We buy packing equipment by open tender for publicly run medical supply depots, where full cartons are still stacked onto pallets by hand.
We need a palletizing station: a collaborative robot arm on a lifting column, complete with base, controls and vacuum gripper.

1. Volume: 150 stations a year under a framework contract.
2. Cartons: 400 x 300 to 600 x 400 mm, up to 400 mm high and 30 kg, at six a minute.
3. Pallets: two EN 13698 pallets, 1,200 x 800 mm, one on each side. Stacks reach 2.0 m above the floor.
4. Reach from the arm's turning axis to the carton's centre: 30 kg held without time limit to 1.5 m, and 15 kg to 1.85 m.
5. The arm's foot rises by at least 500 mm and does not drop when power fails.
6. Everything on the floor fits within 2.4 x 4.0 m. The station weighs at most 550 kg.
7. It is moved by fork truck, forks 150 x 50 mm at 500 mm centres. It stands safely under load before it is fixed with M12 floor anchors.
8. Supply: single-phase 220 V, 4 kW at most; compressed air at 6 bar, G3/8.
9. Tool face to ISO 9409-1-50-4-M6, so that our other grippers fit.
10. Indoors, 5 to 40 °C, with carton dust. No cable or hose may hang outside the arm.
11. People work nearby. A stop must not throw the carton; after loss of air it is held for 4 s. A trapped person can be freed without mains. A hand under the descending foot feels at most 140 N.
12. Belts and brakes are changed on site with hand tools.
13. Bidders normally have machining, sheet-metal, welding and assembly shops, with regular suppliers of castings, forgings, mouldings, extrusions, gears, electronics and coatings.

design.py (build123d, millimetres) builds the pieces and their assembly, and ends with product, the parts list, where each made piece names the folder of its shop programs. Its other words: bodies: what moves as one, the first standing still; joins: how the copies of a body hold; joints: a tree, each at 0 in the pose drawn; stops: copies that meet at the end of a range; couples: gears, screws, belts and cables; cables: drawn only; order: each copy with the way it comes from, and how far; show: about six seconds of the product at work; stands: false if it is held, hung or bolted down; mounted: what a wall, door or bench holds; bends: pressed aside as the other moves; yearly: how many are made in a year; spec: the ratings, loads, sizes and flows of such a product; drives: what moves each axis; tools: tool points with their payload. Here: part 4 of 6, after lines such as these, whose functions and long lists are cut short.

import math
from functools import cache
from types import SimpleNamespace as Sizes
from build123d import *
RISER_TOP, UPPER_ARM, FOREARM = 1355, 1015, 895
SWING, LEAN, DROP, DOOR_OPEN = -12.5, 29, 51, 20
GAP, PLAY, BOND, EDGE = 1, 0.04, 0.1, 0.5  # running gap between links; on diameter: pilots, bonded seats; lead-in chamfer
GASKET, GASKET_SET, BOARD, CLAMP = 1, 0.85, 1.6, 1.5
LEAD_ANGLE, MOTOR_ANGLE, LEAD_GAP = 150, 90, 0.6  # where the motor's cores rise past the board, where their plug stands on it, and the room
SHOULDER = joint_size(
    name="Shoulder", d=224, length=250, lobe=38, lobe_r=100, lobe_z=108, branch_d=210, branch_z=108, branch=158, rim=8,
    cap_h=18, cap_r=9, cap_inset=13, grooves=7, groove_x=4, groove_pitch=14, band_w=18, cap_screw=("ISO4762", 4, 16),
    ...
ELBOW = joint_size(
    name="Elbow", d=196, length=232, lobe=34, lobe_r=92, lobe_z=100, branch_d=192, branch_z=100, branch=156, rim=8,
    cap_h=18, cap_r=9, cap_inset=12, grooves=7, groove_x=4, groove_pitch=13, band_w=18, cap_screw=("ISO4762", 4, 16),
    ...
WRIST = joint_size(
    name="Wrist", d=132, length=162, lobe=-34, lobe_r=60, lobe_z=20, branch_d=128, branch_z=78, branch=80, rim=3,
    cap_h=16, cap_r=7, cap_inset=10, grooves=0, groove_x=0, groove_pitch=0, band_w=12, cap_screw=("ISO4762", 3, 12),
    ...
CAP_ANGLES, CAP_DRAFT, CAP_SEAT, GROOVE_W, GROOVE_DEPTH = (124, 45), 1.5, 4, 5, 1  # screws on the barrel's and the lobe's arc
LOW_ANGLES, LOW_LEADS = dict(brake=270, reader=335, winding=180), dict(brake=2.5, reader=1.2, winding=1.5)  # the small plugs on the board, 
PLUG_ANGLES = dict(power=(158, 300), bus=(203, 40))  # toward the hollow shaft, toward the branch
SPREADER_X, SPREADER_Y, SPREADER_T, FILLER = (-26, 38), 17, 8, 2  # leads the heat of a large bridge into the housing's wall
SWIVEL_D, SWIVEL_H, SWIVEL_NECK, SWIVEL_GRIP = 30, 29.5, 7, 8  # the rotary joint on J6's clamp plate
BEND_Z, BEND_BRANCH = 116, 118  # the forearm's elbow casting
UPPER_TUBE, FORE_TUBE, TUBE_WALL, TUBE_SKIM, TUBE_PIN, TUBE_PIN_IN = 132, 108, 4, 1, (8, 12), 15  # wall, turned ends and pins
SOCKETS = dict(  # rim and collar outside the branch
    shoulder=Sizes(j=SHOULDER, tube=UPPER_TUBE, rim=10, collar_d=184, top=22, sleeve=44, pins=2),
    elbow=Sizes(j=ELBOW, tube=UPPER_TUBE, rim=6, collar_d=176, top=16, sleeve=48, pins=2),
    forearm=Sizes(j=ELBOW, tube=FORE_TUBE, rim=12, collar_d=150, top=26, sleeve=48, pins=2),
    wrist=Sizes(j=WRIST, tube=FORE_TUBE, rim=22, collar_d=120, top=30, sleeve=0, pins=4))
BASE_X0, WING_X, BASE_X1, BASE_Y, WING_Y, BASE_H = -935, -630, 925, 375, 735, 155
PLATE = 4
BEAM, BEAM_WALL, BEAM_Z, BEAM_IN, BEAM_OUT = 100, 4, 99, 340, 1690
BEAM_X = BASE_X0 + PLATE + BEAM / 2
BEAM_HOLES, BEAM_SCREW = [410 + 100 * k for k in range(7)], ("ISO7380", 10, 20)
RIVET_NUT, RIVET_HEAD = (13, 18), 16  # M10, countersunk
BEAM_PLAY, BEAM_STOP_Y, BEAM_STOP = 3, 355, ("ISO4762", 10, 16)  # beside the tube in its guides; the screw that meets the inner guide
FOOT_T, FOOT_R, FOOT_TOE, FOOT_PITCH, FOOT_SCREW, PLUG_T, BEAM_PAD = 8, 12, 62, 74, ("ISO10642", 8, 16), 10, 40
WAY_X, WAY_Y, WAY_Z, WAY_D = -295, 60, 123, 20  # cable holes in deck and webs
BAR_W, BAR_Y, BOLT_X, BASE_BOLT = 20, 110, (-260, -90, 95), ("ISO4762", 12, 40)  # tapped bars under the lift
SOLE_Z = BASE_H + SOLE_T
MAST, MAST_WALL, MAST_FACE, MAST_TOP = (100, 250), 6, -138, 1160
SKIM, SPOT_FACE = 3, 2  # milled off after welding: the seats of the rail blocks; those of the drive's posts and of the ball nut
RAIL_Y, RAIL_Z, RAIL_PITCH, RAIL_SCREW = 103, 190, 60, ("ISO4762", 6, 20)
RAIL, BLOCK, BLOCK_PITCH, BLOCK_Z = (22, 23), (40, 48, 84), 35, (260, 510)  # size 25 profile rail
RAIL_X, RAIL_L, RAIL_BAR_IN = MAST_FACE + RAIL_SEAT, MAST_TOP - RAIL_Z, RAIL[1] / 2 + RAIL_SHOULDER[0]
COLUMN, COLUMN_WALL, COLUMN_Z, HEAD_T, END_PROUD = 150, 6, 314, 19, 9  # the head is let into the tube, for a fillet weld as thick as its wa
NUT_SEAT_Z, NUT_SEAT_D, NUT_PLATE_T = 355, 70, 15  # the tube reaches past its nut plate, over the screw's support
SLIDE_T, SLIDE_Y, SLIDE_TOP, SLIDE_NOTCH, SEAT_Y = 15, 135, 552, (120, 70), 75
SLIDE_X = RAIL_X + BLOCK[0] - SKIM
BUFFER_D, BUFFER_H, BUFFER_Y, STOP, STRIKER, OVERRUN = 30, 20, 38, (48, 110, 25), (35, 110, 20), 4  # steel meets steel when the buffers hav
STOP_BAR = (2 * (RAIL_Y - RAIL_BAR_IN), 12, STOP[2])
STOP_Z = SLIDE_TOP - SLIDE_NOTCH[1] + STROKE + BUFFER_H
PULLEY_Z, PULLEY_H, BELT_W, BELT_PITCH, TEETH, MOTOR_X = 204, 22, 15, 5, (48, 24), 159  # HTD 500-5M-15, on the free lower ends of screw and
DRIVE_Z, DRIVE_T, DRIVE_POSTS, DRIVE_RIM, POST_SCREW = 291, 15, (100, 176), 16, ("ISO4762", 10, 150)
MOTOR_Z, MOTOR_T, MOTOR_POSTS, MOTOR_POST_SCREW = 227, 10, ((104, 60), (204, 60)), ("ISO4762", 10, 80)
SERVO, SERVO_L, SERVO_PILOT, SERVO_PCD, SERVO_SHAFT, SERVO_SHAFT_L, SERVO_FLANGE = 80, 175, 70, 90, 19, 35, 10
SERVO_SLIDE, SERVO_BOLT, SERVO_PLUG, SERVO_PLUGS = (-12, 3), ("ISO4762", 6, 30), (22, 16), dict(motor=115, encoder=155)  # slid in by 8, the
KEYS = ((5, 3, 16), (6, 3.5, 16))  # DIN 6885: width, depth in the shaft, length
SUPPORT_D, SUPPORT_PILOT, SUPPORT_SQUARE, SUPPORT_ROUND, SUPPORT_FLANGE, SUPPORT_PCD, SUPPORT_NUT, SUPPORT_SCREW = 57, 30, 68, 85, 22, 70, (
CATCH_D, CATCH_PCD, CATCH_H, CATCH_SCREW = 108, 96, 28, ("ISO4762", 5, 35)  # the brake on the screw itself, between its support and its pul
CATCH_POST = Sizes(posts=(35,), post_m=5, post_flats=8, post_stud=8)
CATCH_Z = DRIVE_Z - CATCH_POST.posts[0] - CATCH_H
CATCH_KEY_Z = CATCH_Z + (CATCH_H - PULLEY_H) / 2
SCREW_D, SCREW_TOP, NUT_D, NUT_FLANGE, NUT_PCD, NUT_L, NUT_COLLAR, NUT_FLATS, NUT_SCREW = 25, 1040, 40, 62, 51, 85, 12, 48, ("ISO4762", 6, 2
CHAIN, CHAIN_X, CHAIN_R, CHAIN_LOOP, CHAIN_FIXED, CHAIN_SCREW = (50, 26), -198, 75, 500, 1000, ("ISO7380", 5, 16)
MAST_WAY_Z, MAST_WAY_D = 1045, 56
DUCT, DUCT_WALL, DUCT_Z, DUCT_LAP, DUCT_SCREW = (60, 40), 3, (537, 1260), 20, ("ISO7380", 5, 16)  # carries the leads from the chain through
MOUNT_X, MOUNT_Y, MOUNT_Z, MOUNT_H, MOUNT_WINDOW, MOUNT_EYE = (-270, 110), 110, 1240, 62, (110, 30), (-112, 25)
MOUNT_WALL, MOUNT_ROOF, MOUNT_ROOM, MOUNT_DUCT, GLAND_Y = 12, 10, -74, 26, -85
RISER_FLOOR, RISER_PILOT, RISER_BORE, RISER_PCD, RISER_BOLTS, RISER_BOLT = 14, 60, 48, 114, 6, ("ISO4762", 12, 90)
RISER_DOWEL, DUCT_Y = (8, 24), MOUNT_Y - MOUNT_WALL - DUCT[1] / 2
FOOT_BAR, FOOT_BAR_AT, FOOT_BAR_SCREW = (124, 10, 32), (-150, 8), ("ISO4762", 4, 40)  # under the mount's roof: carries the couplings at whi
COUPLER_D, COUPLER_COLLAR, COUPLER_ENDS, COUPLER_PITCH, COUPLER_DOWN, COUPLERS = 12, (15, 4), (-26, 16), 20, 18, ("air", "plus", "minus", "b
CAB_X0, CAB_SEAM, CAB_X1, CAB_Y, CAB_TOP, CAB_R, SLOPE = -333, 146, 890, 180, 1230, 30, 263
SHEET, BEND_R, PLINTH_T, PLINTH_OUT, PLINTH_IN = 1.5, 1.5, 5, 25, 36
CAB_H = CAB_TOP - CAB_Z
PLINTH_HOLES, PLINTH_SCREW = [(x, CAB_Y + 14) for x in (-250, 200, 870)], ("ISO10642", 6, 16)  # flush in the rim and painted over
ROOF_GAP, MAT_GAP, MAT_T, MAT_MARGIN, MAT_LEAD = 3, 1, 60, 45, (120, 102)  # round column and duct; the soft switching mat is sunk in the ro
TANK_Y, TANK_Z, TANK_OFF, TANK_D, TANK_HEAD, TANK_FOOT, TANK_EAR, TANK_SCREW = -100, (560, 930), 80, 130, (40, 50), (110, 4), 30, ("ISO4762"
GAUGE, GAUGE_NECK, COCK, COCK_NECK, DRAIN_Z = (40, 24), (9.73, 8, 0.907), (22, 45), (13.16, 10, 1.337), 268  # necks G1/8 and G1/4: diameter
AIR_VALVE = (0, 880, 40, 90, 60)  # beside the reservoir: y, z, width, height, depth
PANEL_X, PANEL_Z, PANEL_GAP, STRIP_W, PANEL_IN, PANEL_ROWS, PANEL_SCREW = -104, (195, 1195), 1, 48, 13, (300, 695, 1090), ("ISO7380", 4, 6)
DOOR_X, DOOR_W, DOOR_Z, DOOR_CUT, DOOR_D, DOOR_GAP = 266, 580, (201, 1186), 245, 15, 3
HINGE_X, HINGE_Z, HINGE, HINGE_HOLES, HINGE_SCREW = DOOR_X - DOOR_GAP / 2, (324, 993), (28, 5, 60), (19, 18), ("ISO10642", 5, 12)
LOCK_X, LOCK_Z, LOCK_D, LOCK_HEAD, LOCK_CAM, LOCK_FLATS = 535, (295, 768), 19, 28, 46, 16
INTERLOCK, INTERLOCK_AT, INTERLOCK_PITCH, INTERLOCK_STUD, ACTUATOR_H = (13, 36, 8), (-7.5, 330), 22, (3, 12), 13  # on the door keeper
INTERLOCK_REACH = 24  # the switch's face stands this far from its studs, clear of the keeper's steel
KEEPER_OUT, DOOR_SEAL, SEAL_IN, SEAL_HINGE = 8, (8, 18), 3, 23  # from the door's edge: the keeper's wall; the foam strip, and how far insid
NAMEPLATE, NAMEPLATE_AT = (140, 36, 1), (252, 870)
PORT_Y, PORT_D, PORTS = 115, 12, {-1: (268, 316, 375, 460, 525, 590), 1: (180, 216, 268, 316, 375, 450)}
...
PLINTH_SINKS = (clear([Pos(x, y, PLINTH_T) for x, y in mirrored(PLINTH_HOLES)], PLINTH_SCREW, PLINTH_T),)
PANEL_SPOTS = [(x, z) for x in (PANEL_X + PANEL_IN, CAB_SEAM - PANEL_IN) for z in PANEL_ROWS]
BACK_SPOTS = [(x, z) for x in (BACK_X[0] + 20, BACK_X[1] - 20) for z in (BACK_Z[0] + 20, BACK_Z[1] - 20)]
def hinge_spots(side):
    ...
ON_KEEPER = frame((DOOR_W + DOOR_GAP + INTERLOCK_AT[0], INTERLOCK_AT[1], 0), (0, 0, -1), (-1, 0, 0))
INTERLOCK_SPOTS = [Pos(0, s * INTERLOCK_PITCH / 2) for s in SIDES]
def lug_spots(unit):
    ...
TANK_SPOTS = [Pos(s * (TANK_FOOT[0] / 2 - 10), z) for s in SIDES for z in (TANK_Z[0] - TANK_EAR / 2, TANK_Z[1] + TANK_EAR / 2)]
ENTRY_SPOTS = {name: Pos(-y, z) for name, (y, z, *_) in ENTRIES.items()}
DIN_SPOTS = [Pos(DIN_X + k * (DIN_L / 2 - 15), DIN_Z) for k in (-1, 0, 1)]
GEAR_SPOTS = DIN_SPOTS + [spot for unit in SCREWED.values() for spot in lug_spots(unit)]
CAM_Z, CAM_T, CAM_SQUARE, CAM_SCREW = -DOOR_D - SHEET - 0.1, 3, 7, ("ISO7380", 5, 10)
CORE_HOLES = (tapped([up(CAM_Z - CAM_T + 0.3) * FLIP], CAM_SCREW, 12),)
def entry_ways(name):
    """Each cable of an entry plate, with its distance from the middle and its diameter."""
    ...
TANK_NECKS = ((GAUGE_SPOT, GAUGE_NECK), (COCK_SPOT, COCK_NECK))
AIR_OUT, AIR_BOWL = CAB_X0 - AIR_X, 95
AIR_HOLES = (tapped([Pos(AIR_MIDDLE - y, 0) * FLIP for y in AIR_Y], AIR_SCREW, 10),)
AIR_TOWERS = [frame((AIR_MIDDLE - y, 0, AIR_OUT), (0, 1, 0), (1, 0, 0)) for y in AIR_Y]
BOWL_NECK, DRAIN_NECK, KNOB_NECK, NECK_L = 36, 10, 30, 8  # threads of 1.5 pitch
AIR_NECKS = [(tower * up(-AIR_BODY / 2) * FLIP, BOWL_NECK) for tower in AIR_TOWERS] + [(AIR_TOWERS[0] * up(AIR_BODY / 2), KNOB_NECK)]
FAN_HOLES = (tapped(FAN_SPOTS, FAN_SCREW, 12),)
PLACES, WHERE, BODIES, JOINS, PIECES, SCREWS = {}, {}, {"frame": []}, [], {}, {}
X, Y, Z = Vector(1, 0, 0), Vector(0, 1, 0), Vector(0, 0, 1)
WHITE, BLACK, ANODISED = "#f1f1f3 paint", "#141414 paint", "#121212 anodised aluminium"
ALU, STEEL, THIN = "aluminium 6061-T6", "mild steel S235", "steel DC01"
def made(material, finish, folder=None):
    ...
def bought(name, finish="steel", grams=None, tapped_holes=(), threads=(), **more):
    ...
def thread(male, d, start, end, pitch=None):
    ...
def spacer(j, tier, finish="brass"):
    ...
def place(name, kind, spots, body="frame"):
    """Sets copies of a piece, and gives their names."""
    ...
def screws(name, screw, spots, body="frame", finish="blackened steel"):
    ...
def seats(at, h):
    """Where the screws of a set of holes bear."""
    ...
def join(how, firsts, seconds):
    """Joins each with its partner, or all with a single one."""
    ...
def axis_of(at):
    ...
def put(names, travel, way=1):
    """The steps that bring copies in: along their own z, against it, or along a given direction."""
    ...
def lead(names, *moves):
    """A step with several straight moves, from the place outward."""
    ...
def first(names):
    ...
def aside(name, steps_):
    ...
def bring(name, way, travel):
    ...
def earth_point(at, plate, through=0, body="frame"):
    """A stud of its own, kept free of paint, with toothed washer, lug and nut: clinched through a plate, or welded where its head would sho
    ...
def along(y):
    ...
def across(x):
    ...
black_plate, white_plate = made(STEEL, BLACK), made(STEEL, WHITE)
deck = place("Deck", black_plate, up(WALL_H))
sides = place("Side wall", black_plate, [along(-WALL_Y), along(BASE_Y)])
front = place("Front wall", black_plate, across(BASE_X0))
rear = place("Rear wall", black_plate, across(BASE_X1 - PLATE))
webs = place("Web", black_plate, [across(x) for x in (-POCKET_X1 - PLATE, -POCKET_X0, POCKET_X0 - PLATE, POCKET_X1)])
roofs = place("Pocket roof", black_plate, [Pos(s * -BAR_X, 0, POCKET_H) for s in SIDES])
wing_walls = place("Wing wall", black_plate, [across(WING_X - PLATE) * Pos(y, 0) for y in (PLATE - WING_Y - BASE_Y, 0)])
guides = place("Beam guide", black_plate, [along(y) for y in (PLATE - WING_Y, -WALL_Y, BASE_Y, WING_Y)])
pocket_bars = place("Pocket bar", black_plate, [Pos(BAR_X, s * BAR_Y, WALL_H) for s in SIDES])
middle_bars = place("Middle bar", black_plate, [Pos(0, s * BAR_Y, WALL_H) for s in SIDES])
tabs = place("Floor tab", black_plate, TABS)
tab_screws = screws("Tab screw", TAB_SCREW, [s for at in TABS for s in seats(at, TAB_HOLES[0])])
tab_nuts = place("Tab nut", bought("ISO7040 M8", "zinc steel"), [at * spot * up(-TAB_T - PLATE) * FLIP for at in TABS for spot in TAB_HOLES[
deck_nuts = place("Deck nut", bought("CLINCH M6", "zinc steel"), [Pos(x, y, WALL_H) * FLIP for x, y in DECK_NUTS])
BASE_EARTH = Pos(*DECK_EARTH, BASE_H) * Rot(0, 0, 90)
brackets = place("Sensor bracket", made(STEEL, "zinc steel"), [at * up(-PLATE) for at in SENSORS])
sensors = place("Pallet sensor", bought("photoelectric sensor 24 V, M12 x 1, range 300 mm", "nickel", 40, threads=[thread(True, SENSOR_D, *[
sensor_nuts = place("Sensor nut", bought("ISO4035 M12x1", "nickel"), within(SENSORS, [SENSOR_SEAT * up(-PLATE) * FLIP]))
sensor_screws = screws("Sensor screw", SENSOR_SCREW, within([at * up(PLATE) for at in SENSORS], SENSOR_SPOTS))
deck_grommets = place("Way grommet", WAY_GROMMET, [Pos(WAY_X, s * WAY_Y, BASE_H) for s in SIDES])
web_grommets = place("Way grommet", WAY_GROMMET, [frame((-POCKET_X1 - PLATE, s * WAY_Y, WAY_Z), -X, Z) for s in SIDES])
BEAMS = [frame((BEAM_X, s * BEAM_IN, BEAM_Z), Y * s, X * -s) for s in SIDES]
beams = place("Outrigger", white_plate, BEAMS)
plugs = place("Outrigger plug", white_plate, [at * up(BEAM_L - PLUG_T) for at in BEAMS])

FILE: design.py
pads = place("Outrigger pad", white_plate, [Pos(BEAM_X, s * (BEAM_OUT - BEAM_PAD / 2), BEAM_Z - BEAM / 2) for s in SIDES])
feet = place("Outrigger foot", white_plate, [at * up(BEAM_L) for at in BEAMS])
foot_screws = screws("Foot screw", FOOT_SCREW, [s for at in BEAMS for s in seats(at * up(BEAM_L), FOOT_HOLES[0])], finish="stainless steel")
beam_screws = screws("Outrigger screw", BEAM_SCREW, [frame((BASE_X0, s * y, BEAM_Z), -X, Z) for s in SIDES for y in BEAM_SCREWS])
BEAM_STOPS = [frame((BEAM_X + BEAM / 2, s * BEAM_STOP_Y, BEAM_Z), X, Z) for s in SIDES]
beam_stops = screws("Outrigger stop", BEAM_STOP, BEAM_STOPS)
rivet_nuts = place("Rivet nut", bought("blind rivet nut M10, countersunk", "zinc steel", threads=[thread(False, BEAM_SCREW[1], (0, 0, 0), (0, 0, -RIVET_NUT[1]))]),
                   [spot for s, stop in zip(SIDES, BEAM_STOPS) for spot in (*[frame((BEAM_X - BEAM / 2, s * y, BEAM_Z), -X, Z) for y in BEAM_HOLES], stop)])
join("crimp", rivet_nuts, beams)
join("weld", plugs, beams)
join("weld", pads, beams)

ORDER = aside("base", first(deck) + put(deck_nuts, 20) + earth_point(BASE_EARTH, deck, PLATE) + put(pocket_bars + middle_bars, 200, -Z) + put(webs + rear + front, 200, -Z) + put(roofs, 200, -Z) + put(sides, 200, -Z) + put(guides, 200, -Z) + put(wing_walls, 200, -Z)
              + lead(brackets[:1], Y * 20, Z * -160) + lead(brackets[1:], Y * -20, Z * -160) + put(sensor_screws, 30) + put(sensors, 30, -1) + put(sensor_nuts, 60)
              + put(deck_grommets, 20) + lead(web_grommets, X * -20, Z * -160) + put(tabs[:2], 100, -X) + put(tabs[2:], 100, X) + put(tab_screws, 100)
              + lead(tab_nuts[:8], X * 20, Z * -60) + lead(tab_nuts[8:], X * -20, Z * -60)) + first(["@base"])
for k, at in enumerate(BEAMS):
    ORDER += aside(f"outrigger {k + 1}", first([beams[k]]) + put([plugs[k]], 40) + put([pads[k]], 60, -Z) + put(rivet_nuts[k * (len(BEAM_HOLES) + 1):][:len(BEAM_HOLES) + 1], 30)) + bring(f"outrigger {k + 1}", Plane(at).z_dir, 450)
ORDER += put(beam_stops, 60) + put(beam_screws, 120) + put(feet, 40) + put(foot_screws, 90)

# The lift
grey_steel = made(STEEL, "dark grey paint")
sole = place("Sole plate", grey_steel, up(BASE_H))
mast = place("Mast", grey_steel, MAST_AT)
RAILS = [frame((RAIL_X, s * RAIL_Y, RAIL_Z + RAIL_L / 2), X, Z * s) for s in SIDES]
rail_bars = place("Rail bar", grey_steel, RAILS)
STOP_BLOCK = Pos(STOP_X, 0, STOP_Z) * FLIP
stop_block = place("Stop block", grey_steel, STOP_BLOCK)
stop_bar = place("Stop bar", grey_steel, Pos(MAST_FACE + STOP_BAR[1] / 2, 0, STOP_Z + STOP[2]) * Rot(0, 0, 90))
join("weld", sole + rail_bars + stop_bar, mast)
join("weld", rail_bars + stop_block, stop_bar)
hard_stops = place("Hard stop", grey_steel, [Pos(BUFFER_X, 0, SOLE_Z) * FLIP, Pos(BUFFER_X, 0, STOP_Z)])
join("weld", hard_stops, sole + stop_block)
base_bolts = screws("Base bolt", BASE_BOLT, [Pos(x, y, SOLE_Z) for x, y in BOLTS])
buffers = place("Buffer", bought(f"rubber buffer {BUFFER_D} x {BUFFER_H} with M{BUFFER_STUD[1]} stud", "black rubber", 30, threads=[thread(True, BUFFER_STUD[1], (0, 0, 0), (0, 0, -BUFFER_STUD[2]))]),
                seats(up(BASE_H), SOLE_HOLES[1]) + seats(STOP_BLOCK, STOP_HOLES[0]))
end_switches = place("End switch", bought("inductive proximity sensor 24 V, M12 x 1, range 4 mm", "nickel", 40, threads=[thread(True, 12, *[(0, 0, z) for z in END_SWITCH_ENDS], 1)]), SWITCH_PLACES)
switch_nuts = place("End switch nut", bought("ISO4035 M12x1", "nickel"), SWITCH_PLACES)
mast_grommets = place("Switch grommet", bought(f"cable grommet for a {WAY_D} mm hole in a {MAST_WALL} mm wall", "black rubber", material="rubber"), SWITCH_WAYS)
mast_grommets += place("Mast grommet", bought(f"cable grommet for a {MAST_WAY_D} mm hole in a {MAST_WALL} mm wall", "black rubber", material="rubber"), MAST_WAYS)
join("snap", mast_grommets, mast)
GUIDE = f"linear guide HGH25CA, rail {RAIL_L} mm with two blocks"
rails = place("Rail", bought(GUIDE, grams=3300), RAILS)
rail_screws = screws("Rail screw", RAIL_SCREW, within([at * up(RAIL[0] - RAIL_SINK) for at in RAILS], RAIL_SPOTS))
blocks = place("Rail block", bought(GUIDE, "#2f6f4f plastic", 510, BLOCK_HOLES), [frame((RAIL_X, s * RAIL_Y, z), X, Z) for s in SIDES for z in BLOCK_Z], "carriage")
column = place("Column", black_plate, up(COLUMN_Z), "carriage")
nut_plate = place("Nut plate", black_plate, up(NUT_SEAT_Z), "carriage")
column_head = place("Column head", black_plate, up(MOUNT_Z - HEAD_T), "carriage")
SLIDE = across(SLIDE_X)
slide = place("Slide plate", black_plate, SLIDE, "carriage")
join("weld", nut_plate + column_head + slide, column)
strikers = place("Striker", black_plate, [Pos(BUFFER_X, 0, z) for z in (SOLE_Z + BUFFER_H + STRIKER[2], SLIDE_TOP - SLIDE_NOTCH[1])], "carriage")
join("weld", strikers, slide)
block_screws = screws("Block screw", BLOCK_SCREW, within([SLIDE], SLIDE_SPOTS), "carriage")
BALL_SCREW, SUPPORT, MOTOR = "ball screw SFU2510 with flange nut, 844 mm", "support unit FK20 with angular contact bearings and lock nut", "AC servo motor 220 V 1 kW 3.2 N m, 80 mm flange, with brake and absolute encoder"
ball_screw = place("Ball screw", bought(BALL_SCREW, grams=2750), Pos(), "ball screw")
ball_nut = place("Ball nut", bought(BALL_SCREW, grams=600), up(NUT_SEAT_Z), "carriage")
nut_screws = screws("Nut screw", NUT_SCREW, within([up(NUT_SEAT_Z - NUT_COLLAR)], NUT_SPOTS), "carriage")
zinc_steel = made(STEEL, "zinc steel")
drive_plate = place("Drive plate", zinc_steel, up(DRIVE_Z))
posts = place("Drive post", zinc_steel, within([up(SOLE_Z - SPOT_FACE)], POSTS))
post_screws = screws("Post screw", POST_SCREW, within([up(DRIVE_TOP)], POSTS))
support = place("Support", bought(SUPPORT, "blackened steel", 950), up(DRIVE_TOP))
support_ring = place("Support ring", bought(SUPPORT, grams=250), up(DRIVE_TOP), "ball screw")
drive_screws = screws("Drive screw", SUPPORT_SCREW, seats(up(DRIVE_TOP), SUPPORT_HOLES))
motor_plate = place("Motor plate", zinc_steel, up(MOTOR_Z))
motor_posts = place("Motor post", zinc_steel, within([up(SOLE_Z)], MOTOR_POST_SPOTS))
motor_post_screws = screws("Motor post screw", MOTOR_POST_SCREW, within([up(MOTOR_TOP)], MOTOR_POST_SPOTS))
SERVO_AT = Pos(MOTOR_X, 0, MOTOR_TOP)
servo = place("Lift motor", bought(MOTOR, "black paint", 3300), SERVO_AT)
servo_shaft = place("Lift motor shaft", bought(MOTOR, grams=700), SERVO_AT, "lift rotor")
servo_bolts = screws("Motor bolt", SERVO_BOLT, within([SERVO_AT * up(SERVO_FLANGE)], SERVO_SPOTS))
servo_nuts = place("Motor nut", bought("ISO7040 M6", "zinc steel"), [SERVO_AT * spot * up(-MOTOR_T) * FLIP for spot in SERVO_SPOTS])
pulleys, pulley_screws, keys = [], [], []
for k, (name, body) in enumerate((("Screw pulley", "ball screw"), ("Motor pulley", "lift rotor"))):
    at = Pos(k * MOTOR_X, 0, PULLEY_Z)
    pulleys += place(name, bought(f"timing pulley HTD {TEETH[k]}-5M-15", "aluminium", (250, 55)[k], pulley_holes(k)), at, body)
    keys += place(name.replace("pulley", "key"), bought("parallel key DIN 6885 A {0} x {0} x {2}".format(*KEYS[k])), at * key_spot(k), body)
    pulley_screws += screws("Pulley screw", PULLEY_SCREW, within([at], pulley_spots(k)), body)
belt = place("Belt", bought("timing belt HTD 500-5M-15", "black rubber", 30, material="rubber"), up(PULLEY_Z + (PULLEY_H - BELT_W) / 2))
# The screw runs back under the arm's 1.8 kN with 2.6 N m. Its own brake holds that without the belt: it closes with the motor's, and whenever the drive finds its load gone.
CATCH = "spring-applied brake 24 V 20 W, 8 N m, with keyed hub"
catch = place("Screw brake", bought(CATCH, "blackened steel", 1400), up(CATCH_Z)) + place("Screw brake disc", bought(CATCH, "steel", 230), up(CATCH_KEY_Z), "ball screw")
catch_key = place("Screw key", PIECES["Screw key"], up(CATCH_KEY_Z) * key_spot(0), "ball screw")
catch_posts = place("Screw brake post", spacer(CATCH_POST, 0, "zinc steel"), circle_of(CATCH_PCD, 3, DRIVE_Z, 0, -1))
catch_screws = screws("Screw brake screw", CATCH_SCREW, circle_of(CATCH_PCD, 3, CATCH_Z, 0, -1))
join("press", support_ring, ball_screw)  # a close fit, which the unit's own lock nut draws against the shoulder
ORDER += aside("mast", first(sole) + put(mast, 60) + put(rail_bars, 60) + put(stop_bar, 80, X) + put(stop_block, 80, X) + put(hard_stops, 30, -1)) + bring("mast", Z, 60) + put(base_bolts, 1100) + put(buffers[:2], 30) + put(buffers[2:], 30) + put(end_switches, 80) + put(switch_nuts, 80) + put(mast_grommets, 40)
ORDER += put(rails, 400) + put(rail_screws, 400) + put(blocks[::2], RAIL_L + 20, Z) + put(blocks[1::2], RAIL_L, Z)
ORDER += aside("lift drive", first(drive_plate) + put(support + support_ring, 60) + put(drive_screws, 60))
ORDER += aside("column", first(column) + put(nut_plate, 80, -1) + put(column_head, 40) + put(slide, 40, -1) + put(strikers, 40, -X) + put(ball_screw + ball_nut, 800, -1) + put(nut_screws, 190) + bring("lift drive", -Z, 300)
               + put(catch_posts, 120) + put(catch_key, 10) + put(catch, 80, -1) + put(catch_screws, 80) + put(keys[:1], 10) + put(pulleys[:1], 40, -1) + put(pulley_screws[:2], 40))
ORDER += lead(["@column"], Z * 45, X * 400) + put(block_screws, 350) + put(posts[::2], 120, -Y) + put(posts[1::2], 120, Y) + put(post_screws, 1100)  # tightened last, with the nut run down to centre the support
ORDER += aside("lift motor", first(motor_plate) + put(servo + servo_shaft, 60) + put(keys[1:], 8) + put(pulleys[1:], 40, -1) + put(pulley_screws[2:], 250) + put(servo_bolts, 200) + put(servo_nuts, 40))
ORDER += put(motor_posts, 80) + bring("lift motor", Z, 80) + put(motor_post_screws, 1100)
ORDER += [{"put": belt, "in_place": "wound"}]  # passed under the free ends of both shafts and over the pulleys with the motor slid in, as it is changed through the service panel

# Pedestal and cabinet
white_sheet = made(THIN, WHITE)
plinth = place("Plinth", white_plate, up(BASE_H))
pedestal = place("Pedestal", white_sheet, Pos())
pedestal_top = place("Pedestal top", white_sheet, up(CAB_TOP - SHEET))
hood = place("Hood", white_sheet, Pos())
door_frame = place("Door frame", white_sheet, along(-IN_Y))
cabinet_back = place("Cabinet back", white_sheet, along(CAB_Y))
strips = place("Panel strip", white_sheet, [along(SHEET - IN_Y) * Pos(x, sum(PANEL_Z) / 2) * Rot(0, 0, turn) for x, turn in ((PANEL_X, 0), (CAB_SEAM, 180))])
KEEPER = NEAR * Pos(DOOR_X, DOOR_Z[0], -DOOR_D - SHEET)
keeper = place("Door keeper", white_sheet, KEEPER)
DOOR_SWITCH, INTERLOCK_ON = "coded magnetic door safety switch 24 V, two channels, range 8 mm", KEEPER * ON_KEEPER
interlock = place("Interlock", bought(DOOR_SWITCH, "#c0281e plastic", 15), INTERLOCK_ON)
interlock_studs = place("Interlock stud", bought("STUD M{}x{}".format(*INTERLOCK_STUD), "zinc steel"), within([INTERLOCK_ON * up(-SHEET)], INTERLOCK_SPOTS))
interlock_nuts = place("Interlock nut", bought("ISO4032 M3", "zinc steel"), within([INTERLOCK_ON * up(INTERLOCK[2])], INTERLOCK_SPOTS))
join("press", interlock_studs, keeper)
door_seal = place("Door seal", bought("self-adhesive foam strip {} x {}, 2.9 m".format(*DOOR_SEAL), "#181818 foam", material="foam"), KEEPER * up(SHEET))
join("glue", door_seal, keeper)
mat_tray = place("Mat tray", white_sheet, up(CAB_TOP - MAT_T - SHEET))
MAT = f"foam safety bumper to ISO 13856-3, 24 V, four wires, {MAT_T} thick, switches in 5 mm, 35 mm of overtravel, cut to shape, self-adhesive"
mat = place("Safety mat", bought(MAT, "#e6e6e8 rubber", 900, material="foam"), up(CAB_TOP - MAT_T))
join("weld", mat_tray, pedestal_top + hood)
join("glue", mat, mat_tray)
bulkhead = place("Bulkhead", white_sheet, ON_BULKHEAD * up(-SHEET))
join("weld", bulkhead, plinth + hood + door_frame + cabinet_back)
entries = [place(name, bought(f"slit snap-in cable entry plate IP54 for {len(entry_ways(name))} cables", "grey rubber", 40, material="rubber"), ON_BULKHEAD * spot)[0] for name, spot in ENTRY_SPOTS.items()]
join("snap", entries, bulkhead)
TANK_AT = ON_BULKHEAD * Pos(-TANK_Y, 0)
tank_threads = [thread(False, d, mouth.position, (mouth * up(-length - 2)).position, pitch) for mouth, (d, length, pitch) in TANK_NECKS]
tank = place("Air tank", bought("air reservoir 4 l, 10 bar, with non-return valve, pressure switch 24 V, gauge port and drain port", "stainless steel", 3200, threads=tank_threads), TANK_AT)
tank_fittings = [place(name, bought(text, "nickel", 80, threads=[thread(True, d, (0, 0, 0), (0, 0, -length), pitch)]), TANK_AT * mouth)[0] for (name, text), (mouth, (d, length, pitch)) in
                 zip((("Tank gauge", "pressure gauge 40 mm, 0 to 10 bar, G1/8"), ("Dump valve", "lockable ball valve G1/4, 10 bar, with push-in port for 8 mm tube")), TANK_NECKS)]
tank_screws = screws("Air tank screw", TANK_SCREW, within([TANK_AT * up(TANK_FOOT[1])], TANK_SPOTS))
air_valve = place("Air valve", bought("bistable solenoid valve 3/2, 24 V 2 W, 8 mm tube", "#55595e paint", 300), ON_BULKHEAD * Pos(*AIR_VALVE[:2]))
valve_screws = screws("Air valve screw", GEAR_SCREW, within([ON_BULKHEAD * up(2)], lug_spots(AIR_VALVE)), finish="zinc steel")
bulkhead_nuts = place("Air tank nut", bought("CLINCH M6", "zinc steel"), [TANK_AT * spot * up(-SHEET) * FLIP for spot in TANK_SPOTS])
bulkhead_nuts += place("Air valve nut", bought("CLINCH M4", "zinc steel"), [ON_BULKHEAD * spot * up(-SHEET) * FLIP for spot in lug_spots(AIR_VALVE)])
join("press", bulkhead_nuts, bulkhead)
join("weld", pedestal + hood + door_frame + cabinet_back, plinth)
join("weld", door_frame + cabinet_back + pedestal_top, hood)
join("weld", pedestal_top + strips[:1], pedestal)
join("weld", strips[1:] + keeper, door_frame)
service_panel = place("Service panel", white_sheet, along(-IN_Y))
panel_screws = screws("Panel screw", PANEL_SCREW, [NEAR * Pos(*spot) for spot in PANEL_SPOTS], finish=WHITE)
panel_nuts = place("Panel nut", bought("CLINCH M4", "zinc steel"), [NEAR * Pos(*spot, -2 * SHEET) * FLIP for spot in PANEL_SPOTS])
screen_nuts = place("Screen nut", bought("CLINCH M3", "zinc steel"), [SCREEN_AT * spot * up(-SHEET) * FLIP for spot in SCREEN_SPOTS])
grille_nuts = place("Grille nut", bought("CLINCH M4", "zinc steel"), [VENTS[1] * spot * up(-SHEET) * FLIP for spot in FAN_SPOTS])
CABINET_EARTH = along(IN_Y) * Pos(*BACK_EARTH)
standoffs = place("Standoff", bought(f"STANDOFF M5x{BACK_OFF}", "zinc steel"), [frame((x, CAB_Y, z), -Y, X) for x, z in BACK_SPOTS])
join("press", panel_nuts, strips)
join("press", screen_nuts + grille_nuts, hood)
join("press", standoffs, cabinet_back)
plinth_screws = screws("Plinth screw", PLINTH_SCREW, seats(up(BASE_H), PLINTH_SINKS[0]), finish=WHITE)
DRAIN_PORT = PORT_SPOTS[PORTS[-1].index(DRAIN_Z)]
ports = place("Port grommet", bought("blind cable grommet for a 12 mm hole", "black rubber", 1, material="rubber"), [spot for spot in PORT_SPOTS if spot is not DRAIN_PORT])
ports += place("Drain grommet", bought("cable grommet for a 12 mm hole and 8 mm tube", "black rubber", 1, material="rubber"), DRAIN_PORT)
join("snap", ports, pedestal)
AIR_UNIT, AIR_AT = "air filter-regulator with gauge and lubricator, G3/8, 10 bar", FRONT * Pos(-AIR_MIDDLE, AIR_Z)
air_unit = place("Air unit", bought(AIR_UNIT, "#1f2f5c paint", 600, AIR_HOLES, [thread(False, d, mouth.position, (mouth * up(-NECK_L - 2)).position, 1.5) for mouth, d in AIR_NECKS]), AIR_AT)
bowl_threads = [thread(True, BOWL_NECK, (0, 0, 0), (0, 0, NECK_L), 1.5), thread(False, DRAIN_NECK, (0, 0, -AIR_BOWL), (0, 0, NECK_L + 2 - AIR_BOWL))]
air_bowls = place("Air bowl", bought("filter bowl with guard, neck M36 x 1.5", "#e2e4e4 plastic", 90, threads=bowl_threads), [AIR_AT * tower * up(-AIR_BODY / 2) for tower in AIR_TOWERS])
air_knob = place("Air knob", bought("regulator bonnet with knob, neck M30 x 1.5", "#e2e4e4 plastic", 40, threads=[thread(True, KNOB_NECK, (0, 0, 0), (0, 0, -NECK_L), 1.5)]), AIR_AT * AIR_TOWERS[0] * up(AIR_BODY / 2))
air_drains = place("Air drain", bought("drain plug M10", "black plastic", 8, threads=[thread(True, DRAIN_NECK, (0, 0, 0), (0, 0, NECK_L))]), [AIR_AT * tower * up(-AIR_BODY / 2 - AIR_BOWL) for tower in AIR_TOWERS])
air_screws = screws("Air unit screw", AIR_SCREW, [spot * up(-SHEET) * FLIP for spot in AIR_SPOTS])
NECK, LAMP = [thread(True, PANEL_HOLE, (0, 0, 0), (0, 0, -14), 1.5)], "dome signal lamp LED 24 V 2 W"
lamps = place("Lamp base", bought(LAMP, "black plastic", 60, threads=NECK), LAMP_SPOTS)
lamps += place("Lamp dome", bought(LAMP, "#ffffff plastic", 20), [spot * up(LAMP_BASE) for spot in LAMP_SPOTS])
devices = place("Stop button", bought("emergency stop button, two break contacts 24 V", "#c0281e plastic", 70, threads=NECK), STOP_AT)
devices += place("Reset button", bought("illuminated push button, one make contact 24 V", "#2a5fb0 plastic", 40, threads=NECK), RESET_AT)
devices += place("Release switch", bought("key selector switch 24 V, off and seven axes, with two safety contacts", "black plastic", 70, threads=NECK), KEY_AT)
devices += place("Release button", bought("hold-to-run push button, two make contacts 24 V", "#d9b81e plastic", 40, threads=NECK), RELEASE_AT)
devices += place("Mains inlet", bought("mains inlet socket 220 V 25 A, three poles", "black plastic", 60, threads=NECK), INLET_AT)
devices += place("Main switch", bought("rotary main switch 220 V 25 A, two poles", "#c0281e plastic", 110, threads=NECK), MAIN_SWITCH_AT)
neck_nuts = place("Lock nut", bought("lock nut M22 x 1.5", "black plastic", 4, threads=[thread(False, PANEL_HOLE, (0, 0, 0), (0, 0, 5), 1.5)]),
                  [at * up(-SHEET - 5) for at in NECK_SPOTS])
screen = place("Touch screen", bought("touch screen 7 inch 24 V 8 W", "black plastic", 600), SCREEN_AT)
screen_screws = screws("Screen screw", SCREEN_SCREW, within([SCREEN_AT * up(6)], SCREEN_SPOTS))
fan = place("Fan", bought("fan 120 mm 24 V 5 W", "black plastic", 160, FAN_HOLES), FAN_AT * up(-SHEET))
grilles = place("Filter grille", bought("filter grille for a 120 mm fan", "#e2e4e4 plastic", 50), VENTS)
filters = place("Filter mat", bought("filter mat G3, {} x {} x {}".format(*FILTER), "#c9ccce felt", 5, material="felt"), within(VENTS, [up(FILTER[2])]))
fan_screws = screws("Fan screw", FAN_SCREW, within(within(VENTS, [up(GRILLE[1])]), FAN_SPOTS), finish="stainless steel")
GEAR = along(BACK_Y)
back_plate = place("Back plate", made("aluminium 5052-H32", "aluminium"), GEAR * up(-BACK_T))
back_screws = screws("Back plate screw", BACK_SCREW, [GEAR * Pos(*spot) for spot in BACK_SPOTS], finish="zinc steel")
din_rail = place("DIN rail", bought("DIN rail 35 x 7.5, 520 mm", "zinc steel", 170), GEAR * Pos(DIN_X, DIN_Z))
clipped = [place(name, bought(text, "#c9ccce plastic", grams), GEAR * Pos(x, DIN_Z))[0] for name, (x, *_, grams, text) in CLIPPED.items()]
screwed = [place(name, bought(text, "#55595e paint", grams), GEAR * Pos(x, z))[0] for name, (x, z, *_, grams, text) in SCREWED.items()]
gear_screws = screws("Switchgear screw", GEAR_SCREW, within([GEAR], [spot * up(1 if k < len(DIN_SPOTS) else 2) for k, spot in enumerate(GEAR_SPOTS)]), finish="zinc steel")
join("snap", clipped, din_rail)
HINGE_AXIS = Pos(HINGE_X, -CAB_Y - HINGE[1])
AJAR = HINGE_AXIS * Rot(0, 0, -DOOR_OPEN) * HINGE_AXIS.inverse()
DOOR = AJAR * NEAR * Pos(DOOR_X, DOOR_Z[0])
HINGES, HINGE_NAME, LOCK = [NEAR * Pos(HINGE_X, z, HINGE[1]) for z in HINGE_Z], "surface hinge 56 x 60, zinc die-cast", "quarter-turn cam lock with detent, 7 mm square drive"
door = place("Door", white_sheet, DOOR, "door")
nameplate = place("Nameplate", made("aluminium 5052-H32", "#8494b0 anodised aluminium"), DOOR * Pos(NAMEPLATE_AT[0], NAMEPLATE_AT[1] - DOOR_Z[0]), "door")
magnet = place("Interlock magnet", bought("coded magnet for a door safety switch, self-adhesive", "#c0281e plastic", 12),
               DOOR * Pos(DOOR_W + DOOR_GAP + INTERLOCK_AT[0] - INTERLOCK_REACH, INTERLOCK_ON.position.Z - DOOR_Z[0], -SHEET), "door")
join("glue", nameplate + magnet, door)
frame_leaves = place("Frame leaf", bought(HINGE_NAME, "#d9d9db paint", 50), HINGES)
door_leaves = place("Door leaf", bought(HINGE_NAME, "#d9d9db paint", 45), [AJAR * at for at in HINGES], "door")
hinge_screws, hinge_nuts = [], []
for side, swing, body in ((-1, Pos(), "frame"), (1, AJAR, "door")):
    spots = within([swing * at for at in HINGES], hinge_spots(side))
    hinge_screws.append(screws("Hinge screw", HINGE_SCREW, spots, body, "stainless steel"))
    hinge_nuts.append(place("Hinge nut", bought("ISO4032 M5", "stainless steel"), [spot * up(-HINGE[1] - SHEET) * FLIP for spot in spots], body))
LOCKS = [DOOR * Pos(LOCK_X, z - DOOR_Z[0]) for z in LOCK_Z]
locks = place("Lock", bought(LOCK, "chrome", 35, threads=[thread(True, LOCK_D, (0, 0, 0), (0, 0, -DOOR_D), 1)]), LOCKS, "door")
lock_nuts = place("Cam lock nut", bought("lock nut M19 x 1", "zinc steel", 6, threads=[thread(False, LOCK_D, (0, 0, 0), (0, 0, 4), 1)]), [at * up(-SHEET - 4) for at in LOCKS], "door")
cores, cams, cam_screws = [], [], []
for k, at in enumerate(LOCKS):
    cores += place("Lock core", bought(LOCK, "chrome", 15, CORE_HOLES), at, f"lock {k + 1}")
    cams += place("Lock cam", bought("ramped lock cam 45 mm with square hole", "zinc steel", 22), at, f"lock {k + 1}")
    cam_screws += screws("Lock screw", CAM_SCREW, at * up(CAM_Z - CAM_T) * FLIP, f"lock {k + 1}", "zinc steel")
DOOR_EARTH = DOOR * Pos(90, 40, -SHEET) * FLIP * Rot(0, 0, 180)
ORDER += aside("back plate", first(back_plate) + put(din_rail + screwed, 30) + put(gear_screws, 180) + put(clipped, 30))
ORDER += aside("bulkhead", first(bulkhead) + put(bulkhead_nuts, 20)) + aside("reservoir", first(tank) + put(tank_fittings, 20))

ORDER += aside("cabinet", first(plinth) + put(hood, 60, Z) + put(screen_nuts + grille_nuts, 20) + put(door_frame, 60, -Y) + put(keeper + strips[1:], 400, Y) + put(interlock_studs, 30, -1) + bring("bulkhead", Y, 400)
               + put(cabinet_back, 60, Y) + put(pedestal, 600, -X) + put(strips[:1], 100, Y) + lead(mat_tray, X * -12, Z * 70) + put(pedestal_top, 60, Z)
               + put(standoffs, 60, -1) + earth_point(CABINET_EARTH, cabinet_back, SHEET) + lead(panel_nuts, Y * 100, Z * -CAB_H) + put(ports, 40) + put(air_unit, 60, -X) + lead(air_screws, X * 60, Z * -AIR_Z)
               + put(air_bowls, 20, -1) + put(air_knob, 20) + put(air_drains, 20, -1) + put(lamps[::2], 60, Z) + put(lamps[1::2], 60, Z) + put(devices + screen, 60)
               + put(neck_nuts, 45, -1) + put(screen_screws, 30) + put(fan, 40, -1) + put(filters, 20) + put(grilles, 20) + put(fan_screws, 30)
               + put(entries, 20) + lead(["@reservoir"], X * -30, Y * 60, Z * -CAB_H) + put(air_valve, 30) + put(tank_screws + valve_screws, 200) + bring("back plate", -Y, 420) + put(back_screws, 420) + put(interlock, 30) + put(interlock_nuts, 30))
ORDER += bring("cabinet", Z, 1150) + put(plinth_screws, 1100) + put(mat, 100) + put(door_seal, 30, -Y)
ORDER += put(service_panel, 60) + put(panel_screws, 30)
ORDER += aside("door", first(door) + earth_point(DOOR_EARTH, door, body="door") + put(nameplate, 20) + put(magnet, 30, -1) + put(locks + cores, 40) + put(lock_nuts, 30, -1) + put(cams, 20, -1) + put(cam_screws, 20)
               + [{"put": [a, b], "from": axis_of(DOOR), "travel": 40} for a, b in zip(frame_leaves, door_leaves)] + put(hinge_screws[1], 30) + put(hinge_nuts[1], 30))
ORDER += bring("door", -Y, 300) + put(hinge_screws[0], 30) + put(hinge_nuts[0], 30)

# The mount
DRAG_CHAIN = "drag chain 20 x 44, R75, with end brackets"
chain = place("Drag chain", bought(DRAG_CHAIN, "black plastic", 350, CHAIN_HOLES[:1]), Pos())
chain += place("Drag chain rising run", bought(DRAG_CHAIN, "black plastic", 50, CHAIN_HOLES[1:]), Pos(), "carriage")
chain_screws = screws("Chain screw", CHAIN_SCREW, CHAIN_SPOTS)
mount = place("Mount", made(ALU, ANODISED), up(MOUNT_Z), "carriage")
FOOT = up(MOUNT_Z) * ON_FOOT_BAR
coupling_bar = place("Coupling bar", made(ALU, "aluminium"), FOOT, "carriage")
coupling_screws = screws("Coupling bar screw", FOOT_BAR_SCREW, seats(FOOT, FOOT_BAR_HOLES[0]), "carriage")
couplings = []
for name, text, wires in (("Foot air coupling", "bulkhead push-in union for 8 mm tube", COUPLERS[:1]), ("Foot power plug", "insulated single-pole panel socket with keyed latching plug, 100 A", COUPLERS[1:3]),
                          ("Foot signal plug", "panel socket with keyed push-pull plug, four poles, 4 A", COUPLERS[3:])):
    kind = bought(f"{text}, neck M{COUPLER_D} x 1", "nickel", 20, threads=[thread(True, COUPLER_D, (0, 0, 0), (0, 0, COUPLER_ENDS[0]), 1)])
    couplings += place(name, kind, [FOOT * COUPLER_SPOTS[wire] for wire in wires], "carriage")
chain_end_screws = screws("Chain end screw", CHAIN_END_SCREW, CHAIN_END_SPOTS, "carriage")
duct = place("Cable duct", black_plate, DUCT_AT, "carriage")
duct_screws = screws("Duct screw", DUCT_SCREW, within(DUCT_SPOTS, [up(MOUNT_WALL)]), "carriage")
gland = place("Spare gland", bought("cable gland M20 with blanking plug", "black plastic", 20, threads=[thread(True, 20, (0, 0, 0), (0, 0, -10), 1.5)]), up(MOUNT_Z) * GLAND_SPOT, "carriage")
RISER = up(MOUNT_Z + MOUNT_H)
riser = place("Riser", made(ALU, ANODISED), RISER, "carriage")
riser_bolts = screws("Riser bolt", RISER_BOLT, seats(RISER, RISER_HOLES[0]), "carriage")
riser_dowel = place("Riser dowel", bought("ISO2338 {}x{}".format(*RISER_DOWEL)), RISER * Pos(RISER_PCD / 2, 0, -RISER_DOWEL[1] / 2), "carriage")
join("press", riser_dowel, mount)
cabinet_step = next(k for k, step in enumerate(ORDER) if step.get("put") == ["@cabinet"])
ORDER[cabinet_step:cabinet_step] = aside("chain", first(chain) + put(duct, 40) + put(chain_end_screws, 30)) + bring("chain", Z, 820) + put(chain_screws, 40)
ORDER += aside("couplings", first(coupling_bar) + put(couplings, 40)) + aside("mount", first(mount) + bring("couplings", -Z, 70) + put(coupling_screws, 70))
ORDER += bring("mount", Z, 60) + put(duct_screws + gland, 60) + put(riser_dowel, 30) + put(riser, 30) + put(riser_bolts, 150)


# The arm. Each joint has the frame of its housing (at) and of its output (out).
def output_on(mouth, j):
    return mouth * up(j.rim + GAP)


def housing_on(out, j):
    return out * up(-WRIST.rim - GAP) * branch_end(j).inverse()


# Each range is the joint's own; the controller narrows them, pose by pose, to keep the links off each other and off the pedestal
# With 30 kg it also keeps the forearm 19 degrees off level; near full load it goes down at 0.7 m/s at most, and stops from that at 0.9 m/s2
J1 = Sizes(name="J1", j=SHOULDER, out=output_on(up(RISER_TOP), SHOULDER), body="shoulder", out_body="carriage", range=(-180 - SWING, 180 - SWING), speed=90)
J1.at = J1.out * Rot(0, 0, SWING - 90)
J2 = Sizes(name="J2", j=SHOULDER, out=output_on(J1.at * branch_end(SHOULDER), SHOULDER), body="upper arm", out_body="shoulder", range=(-180 - LEAN, 180 - LEAN), speed=80)
J2.at = J2.out * Rot(0, 0, LEAN)
FOLD = 90 + DROP - LEAN
J3 = Sizes(name="J3", j=ELBOW, at=J2.at * Pos(UPPER_ARM, 0, SHOULDER.branch_z - ELBOW.branch_z) * Rot(0, 0, 180), body="upper arm", out_body="forearm", range=(-160 - FOLD, 160 - FOLD), speed=100)
J3.out = J3.at * Rot(0, 0, 180 + FOLD)
BEND = J3.out * up(-ELBOW.rim - GAP) * FLIP
J4 = Sizes(name="J4", j=WRIST, at=BEND * Pos(FOREARM, 0, BEND_Z - WRIST.branch_z) * Rot(0, 0, 180), body="forearm", out_body="wrist", range=(-180, 180), speed=180)
J4.out = J4.at * Rot(0, 0, DROP)
J5 = Sizes(name="J5", j=WRIST, at=housing_on(J4.out, WRIST), body="wrist", out_body="hand", range=(-180, 180), speed=180)
J5.out = J5.at * Rot(0, 0, 90)
J6 = Sizes(name="J6", j=WRIST, at=housing_on(J5.out, WRIST), body="hand", out_body="tool", range=(-360, 360), speed=180)
J6.out = J6.at * Rot(0, 0, -SWING)
ARM = (J1, J2, J3, J4, J5, J6)
SWIVEL = "rotary joint with one air passage for 8 mm tube, a slip ring of four ways and two driving dogs, neck M22 x 1.5"
SPRING_PIN = "slotted spring pin ISO 8752 {} x {}"


def on_board(j, angle, r):
    return up(j.board_z + BOARD) * Rot(0, 0, angle) * Pos(r, 0)


def crest(j, wire):
    """The height at which a wire crosses under the cap."""
    return j.clamp_z + CLAMP + 3.15 * j.wires[wire] + 0.2

def build_joint(J):
    """Places all that is in one joint, and gives the steps that put it together on the bench."""
    j, at, out, own, size, motor = J.j, J.at, J.out, J.body, J.j.name, J.j.frame
    rotor, back, axis = f"{J.name} rotor", J.at * up(J.j.back_z), Plane(J.at).z_dir
    bare, shaft_steel = made(ALU, "aluminium"), made("alloy steel 42CrMo4", "steel")
    shell = J.shell = place(f"{size} housing", made("aluminium A356", WHITE), at, own)
    case = place(f"{size} motor case", bare, at, own)
    kit = f"frameless servo motor {j.stator_d} x {j.stack}, 48 V {j.watts} W, stator with thermistor and magnet rotor"
    J.stator = place(f"{size} stator", bought(kit, "copper", j.motor_grams[0]), at * up(j.stack_z), own)
    J.magnets = place(f"{size} magnet ring", bought(kit, "nickel", j.motor_grams[1]), at * up(j.stack_z), rotor)
    shaft = place(f"{size} rotor shaft", shaft_steel, at, rotor)
    bearing, rings = f"ball bearing {j.bearing}-2RS {j.shaft_d} x {j.bearing_d} x {j.bearing_w}", [at * up(j.front_z), at * up(j.rear_z)]
    inner = place(f"{motor} bearing inner ring", bought(bearing), rings, rotor)
    outer = place(f"{motor} bearing outer ring", bought(bearing), rings, own)
    grease_seal = place(f"{motor} shaft seal", bought(f"radial shaft seal {j.shaft_d} x {j.bearing_d} x {j.seal_w}", "black rubber", material="rubber NBR"), at * up(j.nose_z + j.seal_w) * FLIP, own)
    clip = "spiral retaining ring without eyes, for the groove of circlip" if j is WRIST else "circlip"
    clips = place(f"{motor} bore circlip", bought(f"{clip} DIN 472 {j.bearing_d} x {j.bore_clip[1]}", "blackened steel", material="spring steel", flexible=True), at * up(j.front_z + j.bearing_w), own)
    clips += place(f"{motor} shaft circlip", bought(f"{clip} DIN 471 {j.shaft_d} x {j.shaft_clip[1]}", "blackened steel", material="spring steel", flexible=True), at * up(j.front_z - j.shaft_clip[1]), rotor)
    b = j.tail_bearing
    steady = bought(f"ball bearing {b.name}-2RS {b.shaft_d} x {b.bearing_d} x {b.bearing_w}")
    tail_rings = place(f"{motor} tail bearing inner ring", steady, out * up(j.tail_bearing_z), J.out_body) + place(f"{motor} tail bearing outer ring", steady, at * up(j.tail_bearing_z), rotor)
    inner_seal = place(f"{motor} tail seal", bought(f"radial shaft seal {j.hollow_d} x {b.bearing_d} x {b.bearing_w}", "black rubber", material="rubber NBR"), at * up(j.tail_seal_z + b.bearing_w) * FLIP, rotor)
    key = place(f"{motor} brake key", bought("parallel key DIN 6885 A {0} x {0} x {2}".format(*j.brake_key)), at * brake_key_spot(j), rotor)
    spring = place(f"{motor} wave spring", bought(f"wave spring for a {j.bearing_d} mm bearing, {j.spring_free} high when free, fitted {j.spring_h} high"), at * up(j.rear_z + j.bearing_w), own)
    plate = place(f"{motor} rear plate", bare, at * up(j.case_end), own)
    plate_screws = screws(f"{motor} plate screw", j.case_screw, seats(at * up(j.case_end), plate_holes(j)[0]), own)
    brake_name, springs = f"spring-applied brake 24 V, {j.brake} N m, hollow", size if j is ELBOW else motor
    brake = place(f"{springs} brake", bought(brake_name, "blackened steel", 1150 if motor == "Large" else 240), back, own)
    brake += place(f"{springs} brake disc", bought(brake_name, "steel", 260 if motor == "Large" else 60, brake_holes(j)), back, rotor)
    brake_screws = screws(f"{motor} brake screw", j.brake_screw, within([back], circle_of(j.brake_pcd, 3, j.brake_h)), own)
    set_screws = screws(f"{motor} set screw", j.set_screw, within([back], set_spots(j)), rotor)
    motor_ring = place(f"{motor} motor code ring", bought(f"magnetic code ring {j.ring_d} x {j.tail_d}, 17 bit, on a steel press-on hub with puller threads", "#4a4038 plastic", j.ring_d), back, rotor)
    reducer = f"strain wave reducer {j.gear}, hat type with crossed roller bearing"
    J.flexspline = place(f"{size} flexspline", bought(reducer, grams=round(0.5 * j.gear_grams)), at, own)
    J.spline = place(f"{size} circular spline", bought(reducer, "steel", round(0.3 * j.gear_grams), spline_holes(j)), out, J.out_body)
    J.cam = place(f"{size} wave generator", bought(reducer, grams=round(0.2 * j.gear_grams)), at, rotor)
    cam_screws = screws(f"{motor} cam screw", j.cam_screw, within([at], cam_spots(j, j.cam_z[1])), rotor)
    gear_screws_ = screws(f"{size} reducer screw", j.gear_screw, within([at], gear_spots(j, j.gear_z)), own)
    lip = place(f"{size} output seal", bought(f"radial shaft seal {j.lip_d} x {j.gear_d + 2} x {j.out_z}", "black rubber", material="rubber NBR"), at, own)
    # The flanges are hard anodised, as the output seals run on them; their sizes hold after coating
    if J is J6:
        J.flange = place("Tool flange", made(ALU, ANODISED), out, J.out_body)
    else:
        J.flange = place("Foot flange", made(ALU, ANODISED, "shoulder_flange"), out, J.out_body) if J is J1 else place(f"{size} flange", made(ALU, ANODISED), out, J.out_body)
    hollow = place(f"{size} output shaft", made("hardened shaft steel", "steel"), out * up(j.hollow_z), J.out_body)
    lining = [] if J is J6 else place(f"{size} liner", bought(f"slit PTFE snap-in cable sleeve for a {j.hollow_bore} mm bore", "#eeeadc plastic", material="PTFE", flexible=True), out, J.out_body)
    out_screws = screws(f"{size} output screw", j.out_screw, within([out], out_spots(j, j.out_z - j.web)), J.out_body)
    out_ring = place(f"{motor} output code ring", bought(f"magnetic code ring {j.tail_d} x {b.shaft_d}, 20 bit, on a steel press-on hub with puller threads", "#4a4038 plastic", j.tail_d ** 2 // 100), out * up(j.tail_end), J.out_body)
    tiers = zip(("reader", "board", "clamp"), (j.back_z, j.reader_z + BOARD, j.board_z + BOARD))
    stack = [place(f"{motor} {name} post", spacer(j, tier), within([at], post_spots(j, z)), own) for tier, (name, z) in enumerate(tiers)]
    head = place(f"{motor} encoder reader", bought(f"dual encoder reader 5 V for rings of {j.ring_d} and {j.tail_d}", "#1f5f3a plastic", j.ring_d // 3), at * up(j.reader_z), own)
    board = place(f"{motor} board", made("FR4", "green"), at * up(j.board_z), own)
    poles = within([at * on_board(j, a, j.plug_r) for a in PLUG_ANGLES["power"]], [Pos(0, s * j.power_pins[0] / 2) for s in SIDES])
    on_top = place(f"{motor} power plug", bought(f"latching single-pole power plug and socket, keyed for plus or minus, {j.plug_amps[0]} A continuous", "#e0b81e plastic"), poles, own)
    on_top += place("Bus plug", bought("keyed plug and socket, 2 mm pitch, two rows of three poles, 2 A", "#eeeadc plastic"), [at * on_board(j, a, j.bus_r) for a in PLUG_ANGLES["bus"]], own)
    on_top += place(f"{motor} motor plug", bought(f"keyed latching motor plug and socket, three poles, {j.plug_amps[1]} A continuous", "#e0b81e plastic"), at * on_board(j, MOTOR_ANGLE, j.motor_r), own)
    on_top += place("Lead plug", bought("keyed plug and socket, 1.5 mm pitch, four poles", "#eeeadc plastic"), [at * on_board(j, LOW_ANGLES[name], j.low_plug_r) for name in ("reader", "winding")], own)
    on_top += place("Brake plug", bought("keyed plug and socket, 1.5 mm pitch, two poles, 1 A", "#eeeadc plastic"), at * on_board(j, LOW_ANGLES["brake"], j.low_plug_r), own)
    spreader, filling = [], []
    if j is not WRIST:
        spreader = place(f"{size} heat spreader", made("aluminium 5052-H32", "aluminium"), at * up(j.board_z - SPREADER_T), own)
        filler = place(f"{size} gap filler", bought("thermal gap filler, two-part silicone, 3.5 W/m K", "#d98aa0 rubber", material="silicone"), at * up(j.board_z - SPREADER_T), own)
        filling = [{"put": filler, "in_place": "poured"}]
        join("glue", spreader + filler, board + spreader)
    clamp = place(f"{motor} clamp plate", made("aluminium 5052-H32", "aluminium"), at * up(j.clamp_z), own)
    if J is J6:
        neck = [thread(True, PANEL_HOLE, (0, 0, 0), (0, 0, -SWIVEL_NECK), 1.5)]
        swivel = place("Swivel", bought(SWIVEL, "aluminium", 55, threads=neck), at * up(j.clamp_z + CLAMP), own) + place("Swivel core", bought(SWIVEL, "aluminium", 30), out * up(j.clamp_z + CLAMP), J.out_body)
        in_clamp = put(swivel, 50) + put(place("Lock nut", PIECES["Lock nut"], at * up(j.clamp_z - 5), own), 40, -1)
    else:
        sleeve = place(f"{motor} grommet", bought(f"cable grommet, bore {j.hollow_bore + 2}", "black rubber", material="rubber"), at * up(j.clamp_z), own)
        in_clamp = put(sleeve, 50)
        join("snap", sleeve + lining, clamp + J.flange)
    clamp_screws = screws(f"{motor} clamp screw", ("ISO7380", j.post_m, 6), within([at], post_spots(j, j.clamp_z + CLAMP)), own, "zinc steel")
    J.union = at * Pos(j.way_down[0], 0, j.clamp_z + 1)
    union = place("Air union", bought("push-in union for 8 mm tube", "#55595e plastic", 5), J.union, own)
    seal = place(f"{size} gasket", made("silicone", "#d6d6d8 rubber"), at * up(j.length), own)
    lid = place(f"{size} cap", made("PC-ABS", "#f1f1f3 plastic"), at * up(j.length + GASKET_SET), own)
    cap_screws = screws(f"{motor} cap screw", j.cap_screw, within([at * up(j.length + GASKET_SET + CAP_SEAT)], cap_spots(j)), own, "stainless steel")
    join("glue", J.stator + J.magnets + hollow, case + shaft + J.flange)
    join("press", inner + motor_ring + inner_seal, shaft)
    join("press", tail_rings[:1] + out_ring, hollow)
    join("snap", clips, case + shaft)
    join("press", outer[:1] + grease_seal + lip, case + case + shell)
    join("solder", on_top, board)
    J.closing = put(union, 80) + put(seal, 20) + put(lid, 40) + put(cap_screws, 40)
    return (aside(rotor, first(shaft) + put(J.magnets, 150) + put([inner[1], outer[1]], 90) + put(inner_seal, 30, -1))
            + aside(f"{J.name} motor", first(case) + put([inner[0], outer[0]], 120) + put(clips[:1], 100) + put(J.stator, 100) + bring(rotor, axis, 150) + put(clips[1:], 40, -1) + put(grease_seal, 40)
                    + put(spring, 80) + put(plate, 90) + put(plate_screws, 80) + put(key, 10) + put(brake, 60) + put(brake_screws, 60) + put(set_screws, 80) + put(motor_ring, 20)
                    + put(J.flexspline + J.spline + J.cam, 80, -axis) + put(cam_screws, 50))
            + aside(f"{J.name} output", first(J.flange) + put(hollow, 30))
            + aside(f"{J.name} board", first(board) + put(on_top, 20) + put(spreader, 20, -1)) + aside(f"{J.name} clamp", first(clamp) + in_clamp)
            + aside(J.name, first(shell) + bring(f"{J.name} motor", -axis, 240) + put(gear_screws_, 100) + put(lip, 20, -1) + bring(f"{J.name} output", -axis, 240) + put(out_screws, 80)
                    + put(tail_rings, 80) + put(out_ring, 70) + put(lining, 240) + put(stack[0], 130) + put(head, 70) + put(stack[1], 70) + bring(f"{J.name} board", axis, 70) + filling
                    + put(stack[2], 70) + bring(f"{J.name} clamp", axis, 60) + put(clamp_screws, 50)))


def close_seam(j, mouth, outer, body, colour="#ececee rubber"):
    """The ring of screws and pins that holds a spigot in a branch, and the band over it. The pins go in first and centre it; a screw in their bore draws them."""
    pin = bought(SPRING_PIN.format(*j.ring_pin), "blackened steel")
    pins = place(f"{j.frame} ring pin", pin, [spot * up(-RING_SINK - j.ring_pin[1]) for spot in ring_pin_holes(j, mouth).spots], body)
    join("press", pins, [outer])
    ring_screws = screws(f"{j.name} ring screw", j.ring_screw, [spot * up(-RING_SINK) for spot in ring_holes(j, mouth).spots], body)
    name = "Foot band" if body == "carriage" else f"{j.name} band"
    cover = place(name, made("silicone", colour, f"{j.name.lower()}_band"), mouth * up(0.2 - j.band_w), body)
    return put(pins, 24) + put(ring_screws, 24) + [{"put": cover, "in_place": "opened"}]  # stretched over the link and let go in its groove


def build_tube(name, finish_sockets, mouths, body):
    """A tube, bonded and pinned in its two sockets."""
    tube = place(name, made(ALU, ANODISED), mouths[0] * up(tube_seat(SOCKETS[finish_sockets[0]])), body)
    steps_ = first(tube)
    for end, mouth in zip(finish_sockets, mouths):
        held = place(f"{end.capitalize()} socket", made(ALU, WHITE), mouth, body)
        pins = place("Tube pin", bought(SPRING_PIN.format(*TUBE_PIN), "stainless steel"), [mouth * spot * up(-pin_wall(SOCKETS[end]) - TUBE_WALL) for spot in pin_spots(SOCKETS[end])], body)
        join("glue", held, tube)
        join("press", pins, held)
        steps_ += put(held, 100, -1) + put(pins, 60)
    return aside(name, steps_)


for joint in ARM:
    ORDER += build_joint(joint)
MOUTHS = {J.name: J.at * branch_end(J.j) for J in ARM}
